**Kick-off: coffee table with two mirrored drawers**

Our sofa dealers want a low table to sell beside a three-seat sofa. It has an open compartment for magazines above two drawers with mirrored fronts. The body is black, with a gold line round the top. The top is glossy and pale, and must take hot cups and daily wiping.

**Volume and cost.** 600 a year, in lots of about 50. Works cost, packed, is at most 170 euros.

**Size and mass**
- Footprint no larger than 1250 x 700 mm. Height 350 to 430 mm, to sit just below a sofa seat.
- At most 55 kg complete. It ships flat, no packed piece weighs over 20 kg, and the buyer puts it together with a screwdriver.

**Storage**
- The compartment takes A4 magazines lying flat and is at least 140 mm high inside.
- The drawers are at least 90 mm deep inside. They open at least 250 mm, to a positive stop, with no more than 40 N when loaded.
- Nothing may project from the drawer fronts. Wherever fingers go to open them, there is at least 16 mm of room.
- Gaps beside and between the mirrors are even, and no wider than 4 mm.

**Loads**
- Spread loads of 50 kg on the top, 15 kg in the compartment and 10 kg in each drawer.
- Top and compartment floor sag no more than 3 mm under these loads.
- The table does not tip with both drawers fully open and loaded, and does not rock on a flat floor.

**Environment.** Heated living rooms, dry in winter and damper in summer. Nothing may crack, lift or bow as the seasons change.

Processes and suppliers are open. Please come back with a layout, the main sizes and a verdict on each point above.

**Design reasoning**

**What the loads and the sheet allow**

The hard cases are 500 N on a long, thin top, and two open drawers pulling the table forward. Cost settles the footprint. A 1100 x 600 top cuts four times from a 2440 x 1220 sheet; at the full 1250 x 700 only one comes out. So the top is 1100 x 600.

The height is 390: 41 under the drawer fronts, 162 of front, 158 of compartment and 29 of top. The body is 550 deep and 1050 long, so the top overhangs 25 all round.

**One board for everything black**

Melamine-faced chipboard is cheaper per sheet, but every edge needs banding, and a finger recess would expose the core. MDF can be routed and lacquered on any face, and lots of 50 need no tooling. All panels are therefore MDF.

The ends are 18 thick, the top and drawer fronts 22, most of the rest 15. Using 22 for all but the drawer bottoms would add about 8 kg and bring the table to its 55 kg limit.

**Holding up the middle of the top**

Alone between ends 1014 apart, the 22 mm top would sag 5 x 500 x 1014³ / (384 x 2500 x 532,000) = 5 mm, taking 2,500 MPa for MDF. A thicker top costs weight in the heaviest piece. Instead, an upright partition runs the full length under it. At 15 x 158 it is nine times as stiff as the top, and would sag about 0.6 mm as a beam by itself.

At the rear edge it would give one deep compartment, but leave the front of the top unsupported. On the centre line it supports the middle and leaves at least 234 mm of shelf on each side, enough for the 210 mm side of A4.

The shelf below is 15 thick. Unsupported, it would sag 5.6 mm under 150 N. A divider between the drawers halves its span, and each half then sags about 0.3 mm.

**What the drawers run on**

The two drawers share the divider. A drawer weighs about 5.7 kg, so with its load it puts 156 N on its runners. Wooden runners at a friction of 0.3 would need 47 N, over the limit. Bought ball slides have a 10 N detent and are rated at 30 kg a pair.

The slides are 400 long with 300 of travel. Full extension would bring the loads another 100 mm forward and take 2 x 156 x 0.1 = 31 Nm from the tipping margin, about half of it.

**Opening a mirror without a handle**

Push latches would have the user press on the glass. Instead, a recess 160 long, 20 high and 16 deep is cut into the back of each front at its top edge. Fingers reach it from the compartment. The shelf stops 3 behind the front, which gives 19 mm of room. The recess leaves a lip of 6; at 40 N its root sees 40 x 20 / (160 x 6²/6) = 0.8 MPa.

The front is separate from the drawer box. Four washer-head screws pass through 8 mm holes in an inner front, so each mirror can be set 2 mm either way.

**Glass on a board that moves**

A polished lacquer top needs hand work on each piece and scratches. Bought back-painted toughened glass gives the gloss. At 4 thick, the finished top weighs about 17.7 kg; at 6 it would be 21 kg, over the packing limit.

If MDF moves 0.15 % with the seasons, the corners of the top, about 620 from its middle, shift 620 x 0.0015 = 0.93 mm under the glass. A 1 mm tape would shear by over 90 %. The glass lies on seven strips of foam tape 3 thick, which shear 31 %. The mirrors use 2 mm tape and reach about 20 %.

The gold line is flexible PVC T-moulding off the roll, with its rib in a routed slot. It is cut to length on the board, so no bent metal frame has to match. The rib is notched at the corners so that only the face bends.

**Joints that a screwdriver closes**

Screws through the ends would show their heads. Twenty-two cam connectors pull the panels together from inside, and 21 beech dowels locate them and carry shear. Back and plinth rail tie the ends together below.

Four glides stand under the ends. A fifth, under the divider, is 0.5 short: it cannot make the table rock, and bears once the middle settles.

**Making the panels**

Everything is cut on a CNC router, with holes in the edges bored separately. The top has its rebate, slot and holes cut from one face. Show panels are primed before boring, so the holes keep their size, then lacquered black. Drawer boxes are screwed, with a 6 mm bottom in grooves. Glass, mirrors, trim, tape, slides, connectors, screws and glides are bought.

**Order of assembly**

1. At the works, the trim and glass go on the top, and the mirrors on the fronts.
2. Bolts, dowels, glides and slide channels go into their panels.
3. The divider is locked to the shelf, then the plinth rail and back to the divider; the partition stands on the shelf.
4. The ends are pushed on and locked, then the top.
5. The drawer boxes are screwed round their bottoms, the fronts go on, and the drawers run in and are adjusted.

**Check against the brief**

- Footprint and height: met, 1100 x 600 x 390.
- Mass: met, about 47 kg with board at 750 kg/m³ (0.049 m³ gives 37 kg; glass and fittings 10 kg). Heaviest piece: 17.7 kg bare, leaving 2.3 of the 20 for packing, which is still to be designed and weighed.
- Flat, with a screwdriver: met for tools. The dowels also need glue, so the body does not come apart again.
- Compartment: met, 158 high, and A4 lies flat.
- Drawers: met, 104 deep inside and 300 of travel to a stop in the slide. Force: 10 N detent plus rolling drag, to be tested loaded.
- Hot cups and wiping: met, the upper face is toughened glass with its paint behind.
- Nothing projecting, and finger room: met, 19 mm.
- Mirror gaps: met, 2.5 beside and 3 between, once adjusted.
- Loads and sag: sag met by estimate, at about 1 mm, including the middle glide's 0.5. Strength and long-term creep are to be tested.
- Tipping: met. The table without its drawers weighs 347 N and acts at least 263 behind the front glides, giving 91 Nm against about 31 Nm from the open, loaded drawers.
- Rocking: the fifth glide is short and cannot cause it. Whether the four corner glides stand level isn't shown: the buyer assembles the table, so its twist must be worked out from the boring tolerances, or a glide made adjustable.
- Seasons: tape shear is about 31 % at most by estimate. How far the top and fronts bow, glazed on one face, must be worked out; both to be tested.
- Cost: not costed. Four tops a sheet, one board material, no tooling and stock fittings serve it, but the packed table must be priced against the 170 euros before release.

Weak spots, open until changed or agreed with the dealers:
- About 200 N more on the fronts of the open, loaded drawers lifts the rear glides, until the fronts land on the floor 41 below, at about 8° of tilt. The instructions must warn against climbing on them. Stopping the travel at 250 would raise the force to about 290 N; the dealers must be asked which they want.
- The mirrors span 130 between tapes, and a hard kick can crack one. The safety backing holds the pieces. A third tape midway would cut the span to 59, but isn't in the model yet.
- Board tolerance can bring the slide space to 12.7, the least the slide accepts.
- The inner corners of open, loaded drawers may drop about 1 mm.
- There is no bottom panel, the black cams have no caps, and MDF suits dry rooms only.

design.py (build123d, millimetres) builds the pieces and their assembly, and ends with product, the parts list, where each made piece names the folder of its shop programs. Its other words: bodies: what moves as one, the first standing still; joins: how the copies of a body hold; joints: a tree, each at 0 in the pose drawn; holds_by: the pair that keeps a setting, or hand, or load; flexible: thin and springy; stops: copies that meet at the end of a range; order: each copy with the way it comes from, and how far; show: about six seconds of the product at work; in_place: wound, tied or threaded where it sits; carries: the load of its use; yearly: how many are made in a year; spec: the ratings, loads, sizes and flows of such a product.

FILE: design.py
"""Flat-pack coffee table: black MDF body, glass-faced top, open niche, two mirrored drawers."""
from collections import namedtuple

from build123d import *


# Top
LENGTH, WIDTH, HEIGHT = 1100, 600, 390
TOP_T, CORNER_R = 22, 10
GLASS_T, ARRIS = 4, 0.5
TRIM_H, TRIM_T, TRIM_CROWN = 10, 2, 1
TRIM_GAP = 1  # butt joint in the middle of the far side
RIB_L, SLOT_W, SLOT_DEPTH = 6, 2, 7  # barbed rib of the T-moulding, and its slot

# Glass and mirrors lie on strips of foam tape, which let the MDF move under them
TAPE_W, TAPE_IN, GLASS_BED, MIRROR_BED, GLASS_TAPES = 12, 3, 3, 2, 5

# Body
OVERHANG, END_T, BOARD, EDGE_R = 25, 18, 15, 3
SHELF_Z = 203  # the partition stands on the centre line
SET_IN = 2  # mirrors and back lie behind the edges of the ends
PLINTH_SET_IN = 32
PLINTH_H = 56
BACK_PLAY = 1  # between back and shelf
FOOT_LIFT = 0.5  # the middle glide bears only under load, so the table cannot rock on it
GLIDE_D, GLIDE_H, GLIDE_Y, STEM_HOLE, STEM_L = 14, 3, 263, 5, 10

# Drawers
FRONT_H, GAP = 162, 2
MIRROR_T, BEVEL_W, BEVEL_DEPTH = 4, 12, 2.5
RIM_X, RIM_Z = 0.5, 1  # the front stands out round its mirror, and takes knocks before the glass does
FRONT_T, SHELF_GAP = 22, 3  # the shelf runs up to the fronts
GRIP_L, GRIP_H, GRIP_DEPTH, GRIP_R = 160, 20, 16, 8  # finger recess in the back of the front
BOX_L, BOX_H, BOX_Z = 430, 120, 124
INNER_T, BOX_BACK_IN = 18, 5  # keep the screws of inner front and back 3 d from the ends of the sides
BOTTOM_T, BOTTOM_PLAY = 6, 0.5
GROOVE_W, GROOVE_DEPTH, GROOVE_UP = 6.6, 6, 13  # takes the thickest board, painted

# Side-mounted ball slide 35 x 12.7 x 400, three-quarter extension
SLIDE_L, SLIDE_H, SLIDE_WALL, STROKE, LEVER_L = 400, 35, 1.2, 300, 60
SLIDE_SPACE = 13.1  # the slide floats from 12.7 to 13.5, which takes up board and paint
CHANNEL_HOLES = {-1: (37, 197, 325), 1: (69, 229, 357)}  # staggered, so that screws miss in the divider
RUNNER_HOLES = (37, 197, 357)

# Cam connector 15 x 12 for 15 board at 34 drilling distance, and dowel 8 x 30
PITCH = 32
CAM_D, CAM_H, CAM_BACK, AXIS = 15, 12, 34, BOARD / 2
BOLT_D, BOLT_THREAD, BOLT_PILOT, HEAD_D, NECK_D = 6, 10, 5, 6.5, 3.6
DOWEL_D, DOWEL_L, DOWEL_IN = 8, 30, 10
FACE_DEPTH = DOWEL_IN + 1
CAM_PLAY, GLUE_PLAY = 0.2, 0.1
TOP_CAM_Y, SHELF_CAM_IN, PARTITION_CAM_X, PLINTH_CAM = 211, 45, 256, 12

# Chipboard screws: countersunk 3.5 x 35 and pan-head 3.5 x 13
PILOT_D, CLEAR_D, SINK_D = 2.5, 4, 7.2
SHORT_PILOT, LONG_PILOT = 12.5, 22

# Washer-head screws 4 x 35 in oversize holes let each front be set 2 either way, across and in height
FRONT_SCREW_D, FRONT_SCREW_L, FRONT_PILOT, ADJUST_D = 4, 35, 2.8, 8
FRONT_SCREW_X, FRONT_SCREW_ZS = 160, (-16, 32)

# Worked out
BODY_W = WIDTH - 2 * OVERHANG
INNER_L = LENGTH - 2 * (OVERHANG + END_T)
TOP_Z = HEIGHT - GLASS_T - GLASS_BED - TOP_T
TAPE_X, TAPE_Y = ((size - TAPE_W) / 2 - TAPE_IN for size in (LENGTH, WIDTH))
UNDER_SHELF = SHELF_Z - BOARD
END_H, NICHE_H, BACK_H = TOP_Z - GLIDE_H, TOP_Z - SHELF_Z, UNDER_SHELF - BACK_PLAY - GLIDE_H
REAR_Y = BODY_W / 2 - SET_IN
BOX_Y = -REAR_Y + MIRROR_T + MIRROR_BED + FRONT_T
SHELF_W = REAR_Y - BOX_Y - SHELF_GAP
SHELF_Y = REAR_Y - SHELF_W / 2
SLIDE_Y = BOX_Y + GAP
PLINTH_Y, PLINTH_Z = -BODY_W / 2 + PLINTH_SET_IN + BOARD, GLIDE_H + PLINTH_H / 2
BACK_Y, BACK_Z = REAR_Y - BOARD, GLIDE_H + BACK_H / 2
FOOT_Z = GLIDE_H + FOOT_LIFT
DIVIDER_L, DIVIDER_H = BACK_Y - PLINTH_Y, UNDER_SHELF - FOOT_Z
DIVIDER_Y = PLINTH_Y + DIVIDER_L / 2
FRONT_W = (INNER_L - 3 * GAP) / 2
FRONT_Z = SHELF_Z - FRONT_H / 2
MIRROR_W, MIRROR_H = FRONT_W - 2 * RIM_X, FRONT_H - 2 * RIM_Z
BOX_W = (INNER_L - BOARD) / 2 - 2 * SLIDE_SPACE
BOX_X = (INNER_L + BOARD) / 4
BOX_INNER, BOX_DEEP = BOX_W - 2 * BOARD, BOX_L - INNER_T - BOARD - BOX_BACK_IN
INSIDE_Y = BOX_Y + INNER_T
GROOVE_Y = GROOVE_UP - BOX_H / 2
BOTTOM_W = BOX_INNER + 2 * (GROOVE_DEPTH - BOTTOM_PLAY)
BOTTOM_L = BOX_DEEP + 2 * (GROOVE_DEPTH - BOTTOM_PLAY)

X, Y, Z = Vector(1, 0, 0), Vector(0, 1, 0), Vector(0, 0, 1)
HANDS = {-1: "Left", 1: "Right"}


def upright(origin, facing):
    return Plane(origin, x_dir=Z.cross(facing), z_dir=facing)


def face_down(origin):
    return Plane(origin, x_dir=X, z_dir=-Z)


# Each panel is drawn flat, centred on its bored face at z = 0. This is where that face lies in the table.
PANELS = {
    "Top board-1": face_down((0, 0, TOP_Z)),
    "Shelf-1": face_down((0, SHELF_Y, UNDER_SHELF)),
    "Partition-1": upright((0, BOARD / 2, SHELF_Z + NICHE_H / 2), Y),
    "Back-1": upright((0, BACK_Y, BACK_Z), -Y),
    "Plinth-1": upright((0, PLINTH_Y, PLINTH_Z), Y),
    "Divider-1": upright((BOARD / 2, DIVIDER_Y, FOOT_Z + DIVIDER_H / 2), X),
}
for n, (s, hand) in enumerate(HANDS.items(), 1):
    PANELS[f"{hand} end-1"] = upright((s * INNER_L / 2, 0, GLIDE_H + END_H / 2), -s * X)
    PANELS[f"{hand} drawer front-1"] = upright((s * (FRONT_W + GAP) / 2, BOX_Y, FRONT_Z), Y)
    PANELS[f"Drawer inner front-{n}"] = upright((s * BOX_X, INSIDE_Y, BOX_Z), Y)
    PANELS[f"Drawer back-{n}"] = upright((s * BOX_X, INSIDE_Y + BOX_DEEP, BOX_Z), -Y)
    PANELS[f"Drawer bottom-{n}"] = Plane(
        (s * BOX_X, INSIDE_Y + BOX_DEEP / 2, BOX_Z + GROOVE_Y - GROOVE_W / 2 + BOTTOM_T))
    for t, side in HANDS.items():
        PANELS[f"{side} drawer side-{n}"] = upright((s * BOX_X + t * BOX_W / 2, BOX_Y + BOX_L / 2, BOX_Z), t * X)

# Fittings. Each one lists its own place and the holes that it needs in the two panels.
Bore = namedtuple("Bore", "at along d depth sink", defaults=[0])
Fitting = namedtuple("Fitting", "plane face edge")
BORES = {panel: [] for panel in PANELS}
CAMS, DOWELS, SCREWS, FRONT_SCREWS, SLIDE_SCREWS, SLIDES, GLIDES = [], [], [], [], [], [], []


def bore(panel, at, along, *sizes):
    local = PANELS[panel].to_local_coords
    BORES[panel].append(Bore(local(at), local(at + along) - local(at), *sizes))


def connect(face, edge, into, middle, across, cams=(), dowels=()):
    """Butt joint of one panel's edge on another's face; cams and dowels lie at offsets from its middle."""
    out = PANELS[edge].z_dir
    for offset in cams:
        at = Vector(middle) + across * offset
        CAMS.append(Fitting(Plane(at, x_dir=out, z_dir=into), face, edge))
        bore(face, at, -into, BOLT_PILOT, FACE_DEPTH)
        bore(edge, at, into, DOWEL_D, CAM_BACK)
        bore(edge, at + into * CAM_BACK + out * AXIS, -out, CAM_D, CAM_H)
    for offset in dowels:
        at = Vector(middle) + across * offset
        DOWELS.append(Fitting(Plane(at, z_dir=into), face, edge))
        bore(face, at, -into, DOWEL_D, FACE_DEPTH)
        bore(edge, at, into, DOWEL_D, DOWEL_L - DOWEL_IN + 1)


def screw(face, edge, at, into):
    """Countersunk screw through one panel into the edge of another."""
    SCREWS.append(Fitting(Plane(at, z_dir=-into), face, edge))
    bore(face, at, into, CLEAR_D, BOARD, SINK_D)
    bore(edge, at + into * BOARD, into, PILOT_D, LONG_PILOT)


def front_screw(inner, front, at):
    """From inside the drawer, through the inner front into the front."""
    FRONT_SCREWS.append(Fitting(Plane(at, z_dir=Y), inner, front))
    bore(inner, at, -Y, ADJUST_D, INNER_T)
    bore(front, at - Y * INNER_T, -Y, FRONT_PILOT, FRONT_SCREW_L - INNER_T + 1)


def slide_screw(member, panel, at, into):
    SLIDE_SCREWS.append(Fitting(Plane(at - into * SLIDE_WALL, z_dir=-into), member, panel))
    bore(panel, at, into, PILOT_D, SHORT_PILOT)


def glide_under(panel, at):
    GLIDES.append(Fitting(Plane(at), None, panel))
    bore(panel, at, Z, STEM_HOLE, STEM_L + 2)


def pair(offset):
    return -offset, offset


SHELF_CAM, DIVIDER_CAM = SHELF_W / 2 - SHELF_CAM_IN, DIVIDER_L / 2 - SHELF_CAM_IN
connect("Shelf-1", "Divider-1", -Z, (0, DIVIDER_Y, UNDER_SHELF), Y, pair(DIVIDER_CAM), pair(DIVIDER_CAM - PITCH))
connect("Shelf-1", "Partition-1", Z, (0, 0, SHELF_Z), X, dowels=pair(PARTITION_CAM_X))
connect("Top board-1", "Partition-1", -Z, (0, 0, TOP_Z), X, cams=pair(PARTITION_CAM_X))
connect("Plinth-1", "Divider-1", Y, (0, PLINTH_Y, PLINTH_Z), Z, [PLINTH_CAM], [-PLINTH_CAM])
connect("Back-1", "Divider-1", -Y, (0, BACK_Y, BACK_Z), Z, [-PITCH], pair(2 * PITCH))
glide_under("Divider-1", Vector(0, PLINTH_Y + PITCH, FOOT_Z))

for n, (s, hand) in enumerate(HANDS.items(), 1):
    end, x, inward = f"{hand} end-1", s * INNER_L / 2, -s * X
    connect("Top board-1", end, -Z, (x + s * AXIS, 0, TOP_Z), Y, pair(TOP_CAM_Y), pair(TOP_CAM_Y - PITCH))
    connect(end, "Shelf-1", inward, (x, SHELF_Y, SHELF_Z - AXIS), Y, pair(SHELF_CAM), pair(SHELF_CAM - PITCH))
    connect(end, "Partition-1", inward, (x, 0, SHELF_Z + NICHE_H / 2), Z, [-PITCH], [PITCH])
    connect(end, "Back-1", inward, (x, BACK_Y + AXIS, BACK_Z), Z, pair(2 * PITCH), [-PITCH])
    connect(end, "Plinth-1", inward, (x, PLINTH_Y - AXIS, PLINTH_Z), Z, [PLINTH_CAM], [-PLINTH_CAM])
    for y in pair(GLIDE_Y):
        glide_under(end, Vector(x + s * END_T / 2, y, GLIDE_H))

    inner = f"Drawer inner front-{n}"
    for t, which in HANDS.items():
        side, wall = f"{which} drawer side-{n}", end if t == s else "Divider-1"
        outside = Vector(s * BOX_X + t * BOX_W / 2, 0, BOX_Z)
        for dz in FRONT_SCREW_ZS:
            front_screw(inner, f"{hand} drawer front-1", Vector(s * BOX_X + t * FRONT_SCREW_X, INSIDE_Y, BOX_Z + dz))
        for dz in pair(PITCH):
            screw(side, inner, outside + (0, INSIDE_Y - AXIS, dz), -t * X)
            screw(side, f"Drawer back-{n}", outside + (0, INSIDE_Y + BOX_DEEP + AXIS, dz), -t * X)
        mount = outside + (t * SLIDE_SPACE, SLIDE_Y, 0)
        SLIDES.append(Fitting(Plane(mount, x_dir=-t * X, z_dir=Y), wall, side))
        for y in CHANNEL_HOLES[t]:
            slide_screw(f"Slide channel-{len(SLIDES)}", wall, mount + Y * y, t * X)
        for y in RUNNER_HOLES:
            slide_screw(f"Slide runner-{len(SLIDES)}", side, outside + Y * (SLIDE_Y + y), -t * X)


def drill(panel):
    for hole in BORES[panel]:
        with Locations(Plane(hole.at, z_dir=-hole.along)):
            if hole.sink:
                CounterSinkHole(hole.d / 2, hole.sink / 2, hole.depth, counter_sink_angle=90)
            else:
                Hole(hole.d / 2, hole.depth)


def plain_panel(panel, length, width, thickness=BOARD):
    with BuildPart() as part:
        with BuildSketch():
            Rectangle(length, width)
        extrude(amount=-thickness)
        drill(panel)
    return part.part


def make_top_board():
    with BuildPart() as top:
        with BuildSketch():
            RectangleRounded(LENGTH, WIDTH, CORNER_R)
        extrude(amount=-TOP_T)
        # Rebate and slot for the trim
        for inset, height in (TRIM_T, TRIM_H), (TRIM_T + SLOT_DEPTH, SLOT_W):
            with BuildSketch(Plane.XY.offset(-TRIM_H / 2)):
                Rectangle(LENGTH, WIDTH)
                RectangleRounded(LENGTH - 2 * inset, WIDTH - 2 * inset, CORNER_R - inset, mode=Mode.SUBTRACT)
            extrude(amount=height / 2, both=True, mode=Mode.SUBTRACT)
        drill("Top board-1")
    return top.part


def make_end(hand):
    with BuildPart() as end:
        with BuildSketch():
            Rectangle(BODY_W, END_H)
        extrude(amount=-END_T)
        fillet(end.edges().filter_by(Axis.Y), EDGE_R)
        drill(f"{hand} end-1")
    return end.part


def make_left_end():
    return make_end("Left")


def make_right_end():
    return make_end("Right")


def make_shelf():
    with BuildPart() as shelf:
        with BuildSketch():
            Rectangle(INNER_L, SHELF_W)
        extrude(amount=-BOARD)
        fillet(shelf.edges().filter_by(Axis.X).group_by(Axis.Z)[0], EDGE_R)
        drill("Shelf-1")
    return shelf.part


def make_partition():
    return plain_panel("Partition-1", INNER_L, NICHE_H)


def make_back():
    return plain_panel("Back-1", INNER_L, BACK_H)


def make_plinth():
    return plain_panel("Plinth-1", INNER_L, PLINTH_H)


def make_divider():
    return plain_panel("Divider-1", DIVIDER_L, DIVIDER_H)


def make_drawer_front(hand):
    with BuildPart() as front:
        with BuildSketch():
            Rectangle(FRONT_W, FRONT_H)
        extrude(amount=-FRONT_T)
        with BuildSketch(), Locations((0, FRONT_H / 2)):
            RectangleRounded(GRIP_L, 2 * GRIP_H, GRIP_R)
        extrude(amount=-GRIP_DEPTH, mode=Mode.SUBTRACT)
        drill(f"{hand} drawer front-1")
    return front.part


def make_left_drawer_front():
    return make_drawer_front("Left")


def make_right_drawer_front():
    return make_drawer_front("Right")


def drawer_wall(panel, length, groove_z, thickness=BOARD):
    with BuildPart() as wall:
        with BuildSketch():
            Rectangle(length, BOX_H)
        extrude(amount=-thickness)
        with BuildSketch(Plane.XY.offset(groove_z)), Locations((0, GROOVE_Y)):
            Rectangle(length, GROOVE_W)
        extrude(amount=GROOVE_DEPTH, mode=Mode.SUBTRACT)
        drill(panel)
    return wall.part


def make_left_drawer_side():
    return drawer_wall("Left drawer side-1", BOX_L, -BOARD)


def make_right_drawer_side():
    return drawer_wall("Right drawer side-1", BOX_L, -BOARD)


def make_drawer_inner_front():
    return drawer_wall("Drawer inner front-1", BOX_INNER, -GROOVE_DEPTH, INNER_T)


def make_drawer_back():
    return drawer_wall("Drawer back-1", BOX_INNER, -GROOVE_DEPTH)


def make_drawer_bottom():
    return plain_panel("Drawer bottom-1", BOTTOM_W, BOTTOM_L, BOTTOM_T)


# Bought parts

def make_trim():
    """One run of gold T-moulding off the roll, tapped into the slot of the top board and cut to length there."""
    x, y, rim = LENGTH / 2 - TRIM_T, WIDTH / 2 - TRIM_T, TRIM_T - TRIM_CROWN
    with BuildPart() as trim:
        with BuildLine() as path:
            FilletPolyline((TRIM_GAP / 2, y), (x, y), (x, -y), (-x, -y), (-x, y), (-TRIM_GAP / 2, y),
                           radius=CORNER_R - TRIM_T)
        with BuildSketch(Plane((TRIM_GAP / 2, y, 0), x_dir=Y, z_dir=X)):
            with BuildLine():
                Polyline((rim, TRIM_H / 2), (0, TRIM_H / 2), (0, -TRIM_H / 2), (rim, -TRIM_H / 2))
                ThreePointArc((rim, -TRIM_H / 2), (TRIM_T, 0), (rim, TRIM_H / 2))
            make_face()
            with Locations((-RIB_L / 2, 0)):
                Rectangle(RIB_L, SLOT_W - 0.6)
                with GridLocations(RIB_L / 3, 0, 2, 1):
                    Rectangle(1, SLOT_W + 0.08)  # barbs are 2.6 across as sold, and drawn crushed
        sweep(path=path.line)
        with BuildSketch():  # the fitter notches the rib at each corner, so that only the face bends
            RectangleRounded(2 * x, 2 * y, CORNER_R - TRIM_T)
            Rectangle(LENGTH, WIDTH - 2 * CORNER_R, mode=Mode.SUBTRACT)
            Rectangle(LENGTH - 2 * CORNER_R, WIDTH, mode=Mode.SUBTRACT)
        extrude(amount=SLOT_W, both=True, mode=Mode.SUBTRACT)
    return trim.part


def make_top_glass():
    with BuildPart() as glass:
        with BuildSketch():
            RectangleRounded(LENGTH, WIDTH, CORNER_R)
        extrude(amount=GLASS_T)
        chamfer(glass.edges().group_by(Axis.Z)[-1], ARRIS)
    return glass.part


def make_mirror():
    with BuildPart() as pane:
        with BuildSketch():
            Rectangle(MIRROR_W, MIRROR_H)
        extrude(amount=MIRROR_T - BEVEL_DEPTH)
        with BuildSketch(Plane.XY.offset(MIRROR_T - BEVEL_DEPTH)):
            Rectangle(MIRROR_W, MIRROR_H)
        with BuildSketch(Plane.XY.offset(MIRROR_T)):
            Rectangle(MIRROR_W - 2 * BEVEL_W, MIRROR_H - 2 * BEVEL_W)
        loft(ruled=True)
    return pane.part


UP = (Align.CENTER, Align.CENTER, Align.MIN)
DOWN = (Align.CENTER, Align.CENTER, Align.MAX)


def tape(length, thickness):
    with BuildPart() as strip:
        Box(length, TAPE_W, thickness, align=UP)
    return strip.part


def make_long_glass_tape():
    return tape(2 * TAPE_X - TAPE_W, GLASS_BED)


def make_short_glass_tape():
    return tape(2 * TAPE_Y + TAPE_W, GLASS_BED)


def make_mirror_tape():
    return tape(MIRROR_W - 2 * TAPE_IN, MIRROR_BED)


def make_bolt():
    sleeve, neck_from, head_from, head_to = 3.9, CAM_BACK - 10, CAM_BACK - 3, CAM_BACK + 0.5
    with BuildPart() as bolt:
        with BuildSketch(Plane.XZ):
            Polygon((0, -BOLT_THREAD), (BOLT_D / 2, -BOLT_THREAD), (BOLT_D / 2, 0), (sleeve, 0), (sleeve, neck_from),
                    (NECK_D / 2, neck_from), (NECK_D / 2, head_from), (HEAD_D / 2, head_from), (HEAD_D / 2, head_to),
                    (0, head_to), align=None)
        revolve()
    return bolt.part


def make_cam():
    """Drawn locked, on the bolt's axis, with the neck toward -x."""
    mouth, floor = HEAD_D + 0.5, AXIS - CAM_H
    with BuildPart() as cam:
        with BuildSketch(Plane.XY.offset(floor)):
            Circle((CAM_D - CAM_PLAY) / 2)
        extrude(amount=CAM_H)
        with BuildSketch(Plane.XY.offset(floor)):
            Circle(4)  # spiral lips drawn round
            Rectangle(CAM_D, mouth, align=(Align.MIN, Align.CENTER))
        extrude(amount=mouth / 2 - floor, mode=Mode.SUBTRACT)
        with Locations((0, CAM_D / 2 - mouth / 2)):
            Box(CAM_D, CAM_D, NECK_D + 0.2, mode=Mode.SUBTRACT)
        with BuildSketch(Plane.XY.offset(AXIS)):
            Rectangle(8, 1.2)
            Rectangle(1.2, 8)
        extrude(amount=-2.5, mode=Mode.SUBTRACT)
    return cam.part


def make_dowel():
    with BuildPart() as dowel:
        with Locations((0, 0, -DOWEL_IN)):
            Cylinder((DOWEL_D - GLUE_PLAY) / 2, DOWEL_L, align=UP)  # flutes left out
        chamfer(dowel.edges().filter_by(GeomType.CIRCLE), 0.8)
    return dowel.part


def make_glide():
    with BuildPart() as glide:
        Cylinder(GLIDE_D / 2, GLIDE_H, align=DOWN)
        fillet(glide.edges().sort_by(Axis.Z)[0], 1)
        Cylinder(STEM_HOLE / 2 - 0.3, STEM_L, align=UP)
        with Locations([(0, 0, z) for z in (2, 5, 8)]):
            Cylinder(STEM_HOLE / 2 + 0.05, 1.5)  # barbs are 5.5 across as sold, and drawn crushed
    return glide.part


def make_screw():
    with BuildPart() as part:
        with BuildSketch(Plane.XZ):
            Polygon((0, 0), (0, -35), (0.15, -35), (1.75, -30.8), (1.75, -1.75), (3.5, 0), align=None)
        revolve()
    return part.part


def make_front_screw():
    r, tip = FRONT_SCREW_D / 2, -FRONT_SCREW_L
    with BuildPart() as part:
        with BuildSketch(Plane.XZ):
            Polygon((0, 3), (0, tip), (0.15, tip), (r, tip + 4), (r, 0), (7, 0), (7, 1), (4, 1.2), (3, 3), align=None)
        revolve()
    return part.part


def make_slide_screw():
    with BuildPart() as part:
        with BuildSketch(Plane.XZ):
            Polygon((0, 2.2), (0, -13), (0.35, -13), (1.75, -10.2), (1.75, 0), (3.3, 0), (3.3, 1.2), (2.25, 2.2),
                    align=None)
        revolve()
    return part.part


def fixing_holes(distances):
    with Locations([Plane((0, 0, z), z_dir=X) for z in distances]):
        Hole(CLEAR_D / 2, SLIDE_SPACE)


def make_slide_channel():
    """Runs along z from its front end, with its web on the body at x = 0."""
    depth, w = 10.5, SLIDE_WALL
    with BuildPart() as channel:
        with BuildSketch():
            with Locations((depth / 2, 0)):
                RectangleRounded(depth, SLIDE_H, 2 * w)
                RectangleRounded(depth - 2 * w, SLIDE_H - 2 * w, w, mode=Mode.SUBTRACT)
            with Locations((depth, 0)):
                Rectangle(depth, SLIDE_H - 8, mode=Mode.SUBTRACT)
        extrude(amount=SLIDE_L)
        with Locations((depth / 2, 0, SLIDE_L - 2)):
            Box(depth, 24, 2, align=UP)  # rear buffer
        with Locations((3.5, 0, 0)):
            Box(7, 6, 2, align=UP)  # front stop
        fixing_holes(CHANNEL_HOLES[-1] + CHANNEL_HOLES[1])
    return channel.part


def make_slide_runner():
    """Parts from its channel at the release lever, and is screwed to the drawer side."""
    w = SLIDE_WALL
    with BuildPart() as runner:
        with BuildSketch():
            with Locations((SLIDE_SPACE - 5, 0)):
                Rectangle(10, 22)
            with Locations((6.2, 0)):
                RectangleRounded(6, SLIDE_H - 2 * w - 0.2, 2)  # rows of balls drawn as ribs
            Rectangle(2 * (SLIDE_SPACE - w), 22 - 2 * w, mode=Mode.SUBTRACT)
        extrude(amount=SLIDE_L - 2)
        with Locations((SLIDE_SPACE - 3.5, 0, STROKE + 2)):
            Box(7, 6, 2, align=UP)  # stop catch
        with Locations((SLIDE_SPACE - 2.75, 0, STROKE + 2)):
            Box(5.5, 4, LEVER_L, align=DOWN)  # release lever, drawn as one with the runner
        fixing_holes(RUNNER_HOLES)
    return runner.part


def cam_plane(fitting):
    p = fitting.plane
    return Plane(p.origin + p.z_dir * CAM_BACK, x_dir=p.z_dir, z_dir=p.x_dir)


if __name__ == "__main__":
    AT = {name: plane.location for name, plane in PANELS.items()}

    inner_front, back, bottom = make_drawer_inner_front(), make_drawer_back(), make_drawer_bottom()
    left_side, right_side = make_left_drawer_side(), make_right_drawer_side()
    cam, bolt, dowel, glide = make_cam(), make_bolt(), make_dowel(), make_glide()
    channel, runner = make_slide_channel(), make_slide_runner()
    long_screw, short_screw, washer_screw = make_screw(), make_slide_screw(), make_front_screw()
    long_tape, short_tape = make_long_glass_tape(), make_short_glass_tape()
    mirror_pane, mirror_tape = make_mirror(), make_mirror_tape()
    ON_TOP = Pos(0, 0, TOP_Z + TOP_T)
    ON_FRONTS = [AT[f"{hand} drawer front-1"] * Location((0, 0, -FRONT_T), (180, 0, 0)) for hand in HANDS.values()]
    GLASS_ROWS = GridLocations(0, 2 * TAPE_Y / (GLASS_TAPES - 1), 1, GLASS_TAPES)
    MIRROR_ROWS = GridLocations(0, MIRROR_H - TAPE_W - 2 * TAPE_IN, 1, 2)
    assembly = Compound(children=[
        AT["Top board-1"] * make_top_board(),  # Top board-1
        *[ON_TOP * row * long_tape for row in GLASS_ROWS],  # Long glass tape
        *[ON_TOP * Location((x, 0, 0), (0, 0, 90)) * short_tape for x in pair(TAPE_X)],  # Short glass tape
        ON_TOP * Pos(0, 0, GLASS_BED) * make_top_glass(),  # Top glass-1
        Location((0, 0, TOP_Z + TRIM_H / 2)) * make_trim(),  # Trim-1
        AT["Left end-1"] * make_left_end(),  # Left end-1
        AT["Right end-1"] * make_right_end(),  # Right end-1
        AT["Shelf-1"] * make_shelf(),  # Shelf-1
        AT["Partition-1"] * make_partition(),  # Partition-1
        AT["Back-1"] * make_back(),  # Back-1
        AT["Plinth-1"] * make_plinth(),  # Plinth-1
        AT["Divider-1"] * make_divider(),  # Divider-1
        AT["Left drawer front-1"] * make_left_drawer_front(),  # Left drawer front-1
        AT["Right drawer front-1"] * make_right_drawer_front(),  # Right drawer front-1
        *[front * row * mirror_tape for front in ON_FRONTS for row in MIRROR_ROWS],  # Mirror tape
        *[front * Pos(0, 0, MIRROR_BED) * mirror_pane for front in ON_FRONTS],  # Mirror
        *[AT[f"Drawer inner front-{n}"] * inner_front for n in (1, 2)],  # Drawer inner front
        *[AT[f"Left drawer side-{n}"] * left_side for n in (1, 2)],  # Left drawer side
        *[AT[f"Right drawer side-{n}"] * right_side for n in (1, 2)],  # Right drawer side
        *[AT[f"Drawer back-{n}"] * back for n in (1, 2)],  # Drawer back
        *[AT[f"Drawer bottom-{n}"] * bottom for n in (1, 2)],  # Drawer bottom
        *[f.plane.location * channel for f in SLIDES],  # Slide channel
        *[f.plane.location * runner for f in SLIDES],  # Slide runner
        *[f.plane.location * short_screw for f in SLIDE_SCREWS],  # Slide screw
        *[f.plane.location * long_screw for f in SCREWS],  # Screw
        *[f.plane.location * washer_screw for f in FRONT_SCREWS],  # Front screw
        *[f.plane.location * bolt for f in CAMS],  # Bolt
        *[cam_plane(f).location * cam for f in CAMS],  # Cam
        *[f.plane.location * dowel for f in DOWELS],  # Dowel
        *[f.plane.location * glide for f in GLIDES],  # Glide
    ])


# Order of assembly

FITTINGS = {"Bolt": CAMS, "Cam": CAMS, "Dowel": DOWELS, "Screw": SCREWS, "Front screw": FRONT_SCREWS,
            "Slide screw": SLIDE_SCREWS, "Slide channel": SLIDES, "Slide runner": SLIDES, "Glide": GLIDES}
TOP_TAPES = [*(f"Long glass tape-{n + 1}" for n in range(GLASS_TAPES)), "Short glass tape-1", "Short glass tape-2"]
MIRROR_TAPES = {n: [f"Mirror tape-{2 * n - 1}", f"Mirror tape-{2 * n}"] for n in (1, 2)}


def fitted(kind, face=None, edge=None):
    """The copies of one kind of fitting that belong to the given panels."""
    return {f"{kind}-{n}": f for n, f in enumerate(FITTINGS[kind], 1)
            if face in (None, f.face) and edge in (None, f.edge)}


def put(copy, way, travel):
    return {"put": [copy], "from": list(way), "travel": travel}


def drive(kind, face=None, edge=None):
    return [put(copy, f.plane.z_dir, 40) for copy, f in fitted(kind, face, edge).items()]


def lock(face):
    """Each cam drops over its bolt's head and turns half a turn clockwise."""
    return [put(copy, f.plane.x_dir, 20) | {"turn": {"at": list(cam_plane(f).origin), "axis": list(f.plane.x_dir),
                                                     "angle": 180}} for copy, f in fitted("Cam", face).items()]


def fit_out(panel):
    """A panel with the bolts, dowels, glides and slide members that it carries."""
    steps = [{"put": [panel]}, *drive("Bolt", panel), *drive("Dowel", panel)]
    steps += [put(copy, -Z, 20) for copy in fitted("Glide", edge=panel)]
    steps += [put(copy, f.plane.x_dir, 30) for copy, f in fitted("Slide channel", face=panel).items()]
    steps += [put(copy, -f.plane.x_dir, 30) for copy, f in fitted("Slide runner", edge=panel).items()]
    return steps + drive("Slide screw", edge=panel)


def group(name, steps, way, travel):
    return [{"group": name, "steps": steps}, put("@" + name, way, travel)]


def join_on(panel, way):
    """A panel is fitted out, pushed home and locked."""
    return group(panel, fit_out(panel), way, 60) + lock(panel)


def drawer_steps(n, hand):
    front, inner, back = f"{hand} drawer front-1", f"Drawer inner front-{n}", f"Drawer back-{n}"
    mirrored = [{"put": [front]}, *[put(strip, -Y, 20) for strip in MIRROR_TAPES[n]], put(f"Mirror-{n}", -Y, 20)]
    return [{"put": [inner]}, *group(f"left side {n}", fit_out(f"Left drawer side-{n}"), -X, 30),
            *group(f"right side {n}", fit_out(f"Right drawer side-{n}"), X, 30), *drive("Screw", edge=inner),
            put(f"Drawer bottom-{n}", Y, BOX_L + 20), put(back, Y, 30), *drive("Screw", edge=back),
            *group(f"front {n}", mirrored, -Y, 30), *drive("Front screw", inner)]


def drawer_copies(n, hand):
    sides = [f"{side} drawer side-{n}" for side in HANDS.values()]
    inner = f"Drawer inner front-{n}"
    return [f"{hand} drawer front-1", f"Mirror-{n}", *MIRROR_TAPES[n], inner, *sides, f"Drawer back-{n}",
            f"Drawer bottom-{n}", *fitted("Front screw", inner),
            *[copy for side in sides for copy in fitted("Screw", side)],
            *[copy for side in sides for kind in ("Slide runner", "Slide screw") for copy in fitted(kind, edge=side)]]


def steel_screw(name, grams, d, pitch, length):
    """A bought fastener that cuts its own thread."""
    return {"bought": name, "material": "cold-heading steel C10C", "finish": "zinc steel", "grams": grams,
            "threads": [{"male": True, "d": d, "pitch": -pitch, "from": [0, 0, 0], "to": [0, 0, -length]}]}


def foam_tape(thickness, grams):
    return {"bought": f"double-sided acrylic foam tape {TAPE_W} x {thickness}, mirror-safe, cut from the roll",
            "material": "foam", "finish": "black rubber", "grams": grams}


SLIDE = {"bought": "ball slide 35 x 12.7 x 400, 300 travel, 30 kg a pair, hold-in detent 10 N, release lever",
         "material": "steel DC01", "finish": "zinc steel"}
DRAWERS = list(enumerate(HANDS.values(), 1))

product = {
    "name": "Coffee table with two mirrored drawers",
    "yearly": 600,
    "pieces": {
        **{name: {"folder": name.lower().replace(" ", "_"), "material": "MDF", "finish": "#161416 paint"}
           for name in dict.fromkeys(copy.rpartition("-")[0] for copy in PANELS)},
        "Trim": {"bought": "flexible PVC T-moulding 10 x 2, gold, barbed rib for a 2 mm slot, cut from the roll",
                 "material": "PVC", "finish": "gold", "grams": 120, "flexible": True},
        "Top glass": {"bought": "toughened glass 1100 x 600 x 4, back-painted, edges polished", "material": "glass",
                      "finish": "#e4e1dd paint", "grams": 6600},
        "Mirror": {"bought": f"mirror glass {MIRROR_W:g} x {MIRROR_H:g} x 4 (+0/-0.5), bevel 12, edges ground, "
                             "safety-backed", "material": "glass", "finish": "chrome", "grams": 770},
        "Long glass tape": foam_tape(GLASS_BED, 27),
        "Short glass tape": foam_tape(GLASS_BED, 15),
        "Mirror tape": foam_tape(MIRROR_BED, 8),
        "Slide channel": SLIDE | {"grams": 200},
        "Slide runner": SLIDE | {"grams": 150},
        "Slide screw": steel_screw("low pan-head chipboard screw 3.5 x 13", 1, 3.5, 1.6, 13),
        "Screw": {"bought": "WOOD 3.5x35"},
        "Front screw": steel_screw("drawer front adjusting screw 4 x 35, washer head 14", 4, FRONT_SCREW_D, 1.8,
                                   FRONT_SCREW_L),
        "Bolt": steel_screw("cam connector bolt 6 x 34", 7, BOLT_D, 2, BOLT_THREAD),
        "Cam": {"bought": "cam connector housing 15 x 12, black", "material": "zinc", "finish": "blackened steel",
                "grams": 5},
        "Dowel": {"bought": "fluted beech dowel 8 x 30", "material": "beech", "finish": "beech", "grams": 1},
        "Glide": {"bought": "push-in glide 14 x 3, barbed stem 5.5 for a 5 mm hole", "material": "HDPE",
                  "finish": "black plastic", "grams": 1},
    },
    "bodies": {"body": ["Shelf-1"], **{f"{hand.lower()} drawer": drawer_copies(n, hand) for n, hand in DRAWERS}},
    "joins": [["Trim-1", "Top board-1", "press"],
              *[[strip, copy, "glue"] for strip in TOP_TAPES for copy in ("Top board-1", "Top glass-1")],
              *[[strip, copy, "glue"] for n, hand in DRAWERS for strip in MIRROR_TAPES[n]
                for copy in (f"{hand} drawer front-1", f"Mirror-{n}")],
              *[[copy, f.edge, "press"] for copy, f in fitted("Glide").items()],
              *[[copy, panel, "glue"] for copy, f in fitted("Dowel").items() for panel in (f.face, f.edge)]],
    # Detents inside the slides hold the drawers shut; release levers let them past the stops and out
    "joints": [{"name": f"{hand.lower()} drawer", "type": "slide", "on": "body", "moves": f"{hand.lower()} drawer",
                "at": [s * BOX_X, SLIDE_Y, BOX_Z], "axis": [0, -1, 0], "range": [0, STROKE],
                "holds_by": [f"Slide runner-{2 * n}", f"Slide channel-{2 * n}"]}
               for n, (s, hand) in enumerate(HANDS.items(), 1)],
    "stops": [{"joint": f"{hand.lower()} drawer", "at": at,
               "between": [f"Slide runner-{2 * n}", f"Slide channel-{2 * n}"]}
              for n, hand in DRAWERS for at in (0, STROKE)],
    "order": [
        *fit_out("Shelf-1"), *group("divider", fit_out("Divider-1"), -Z, 60), *lock("Shelf-1"),
        *join_on("Plinth-1", -Y), *join_on("Back-1", Y), put("Partition-1", Z, 40),
        *join_on("Left end-1", -X), *join_on("Right end-1", X),
        *group("top", [*fit_out("Top board-1"), {"put": ["Trim-1"], "in_place": "wound"},
                       *[put(strip, Z, 20) for strip in TOP_TAPES], put("Top glass-1", Z, 20)], Z, 60),
        *lock("Top board-1"),
        *[step for n, hand in DRAWERS for step in group(f"drawer {n}", drawer_steps(n, hand), -Y, BOX_L + 50)],
    ],
    "show": [{"move": {"left drawer": STROKE}, "seconds": 1.5}, {"move": {"right drawer": STROKE}, "seconds": 1.5},
             {"move": {"left drawer": 0}, "seconds": 1.5}, {"move": {"right drawer": 0}, "seconds": 1.5}],
    "carries": [{"on": ["Top glass-1"], "newtons": 500}, {"on": ["Shelf-1"], "newtons": 150},
                {"on": ["Drawer bottom-1"], "newtons": 100}, {"on": ["Drawer bottom-2"], "newtons": 100}],
    "spec": {"size": [LENGTH, WIDTH, HEIGHT]},
}
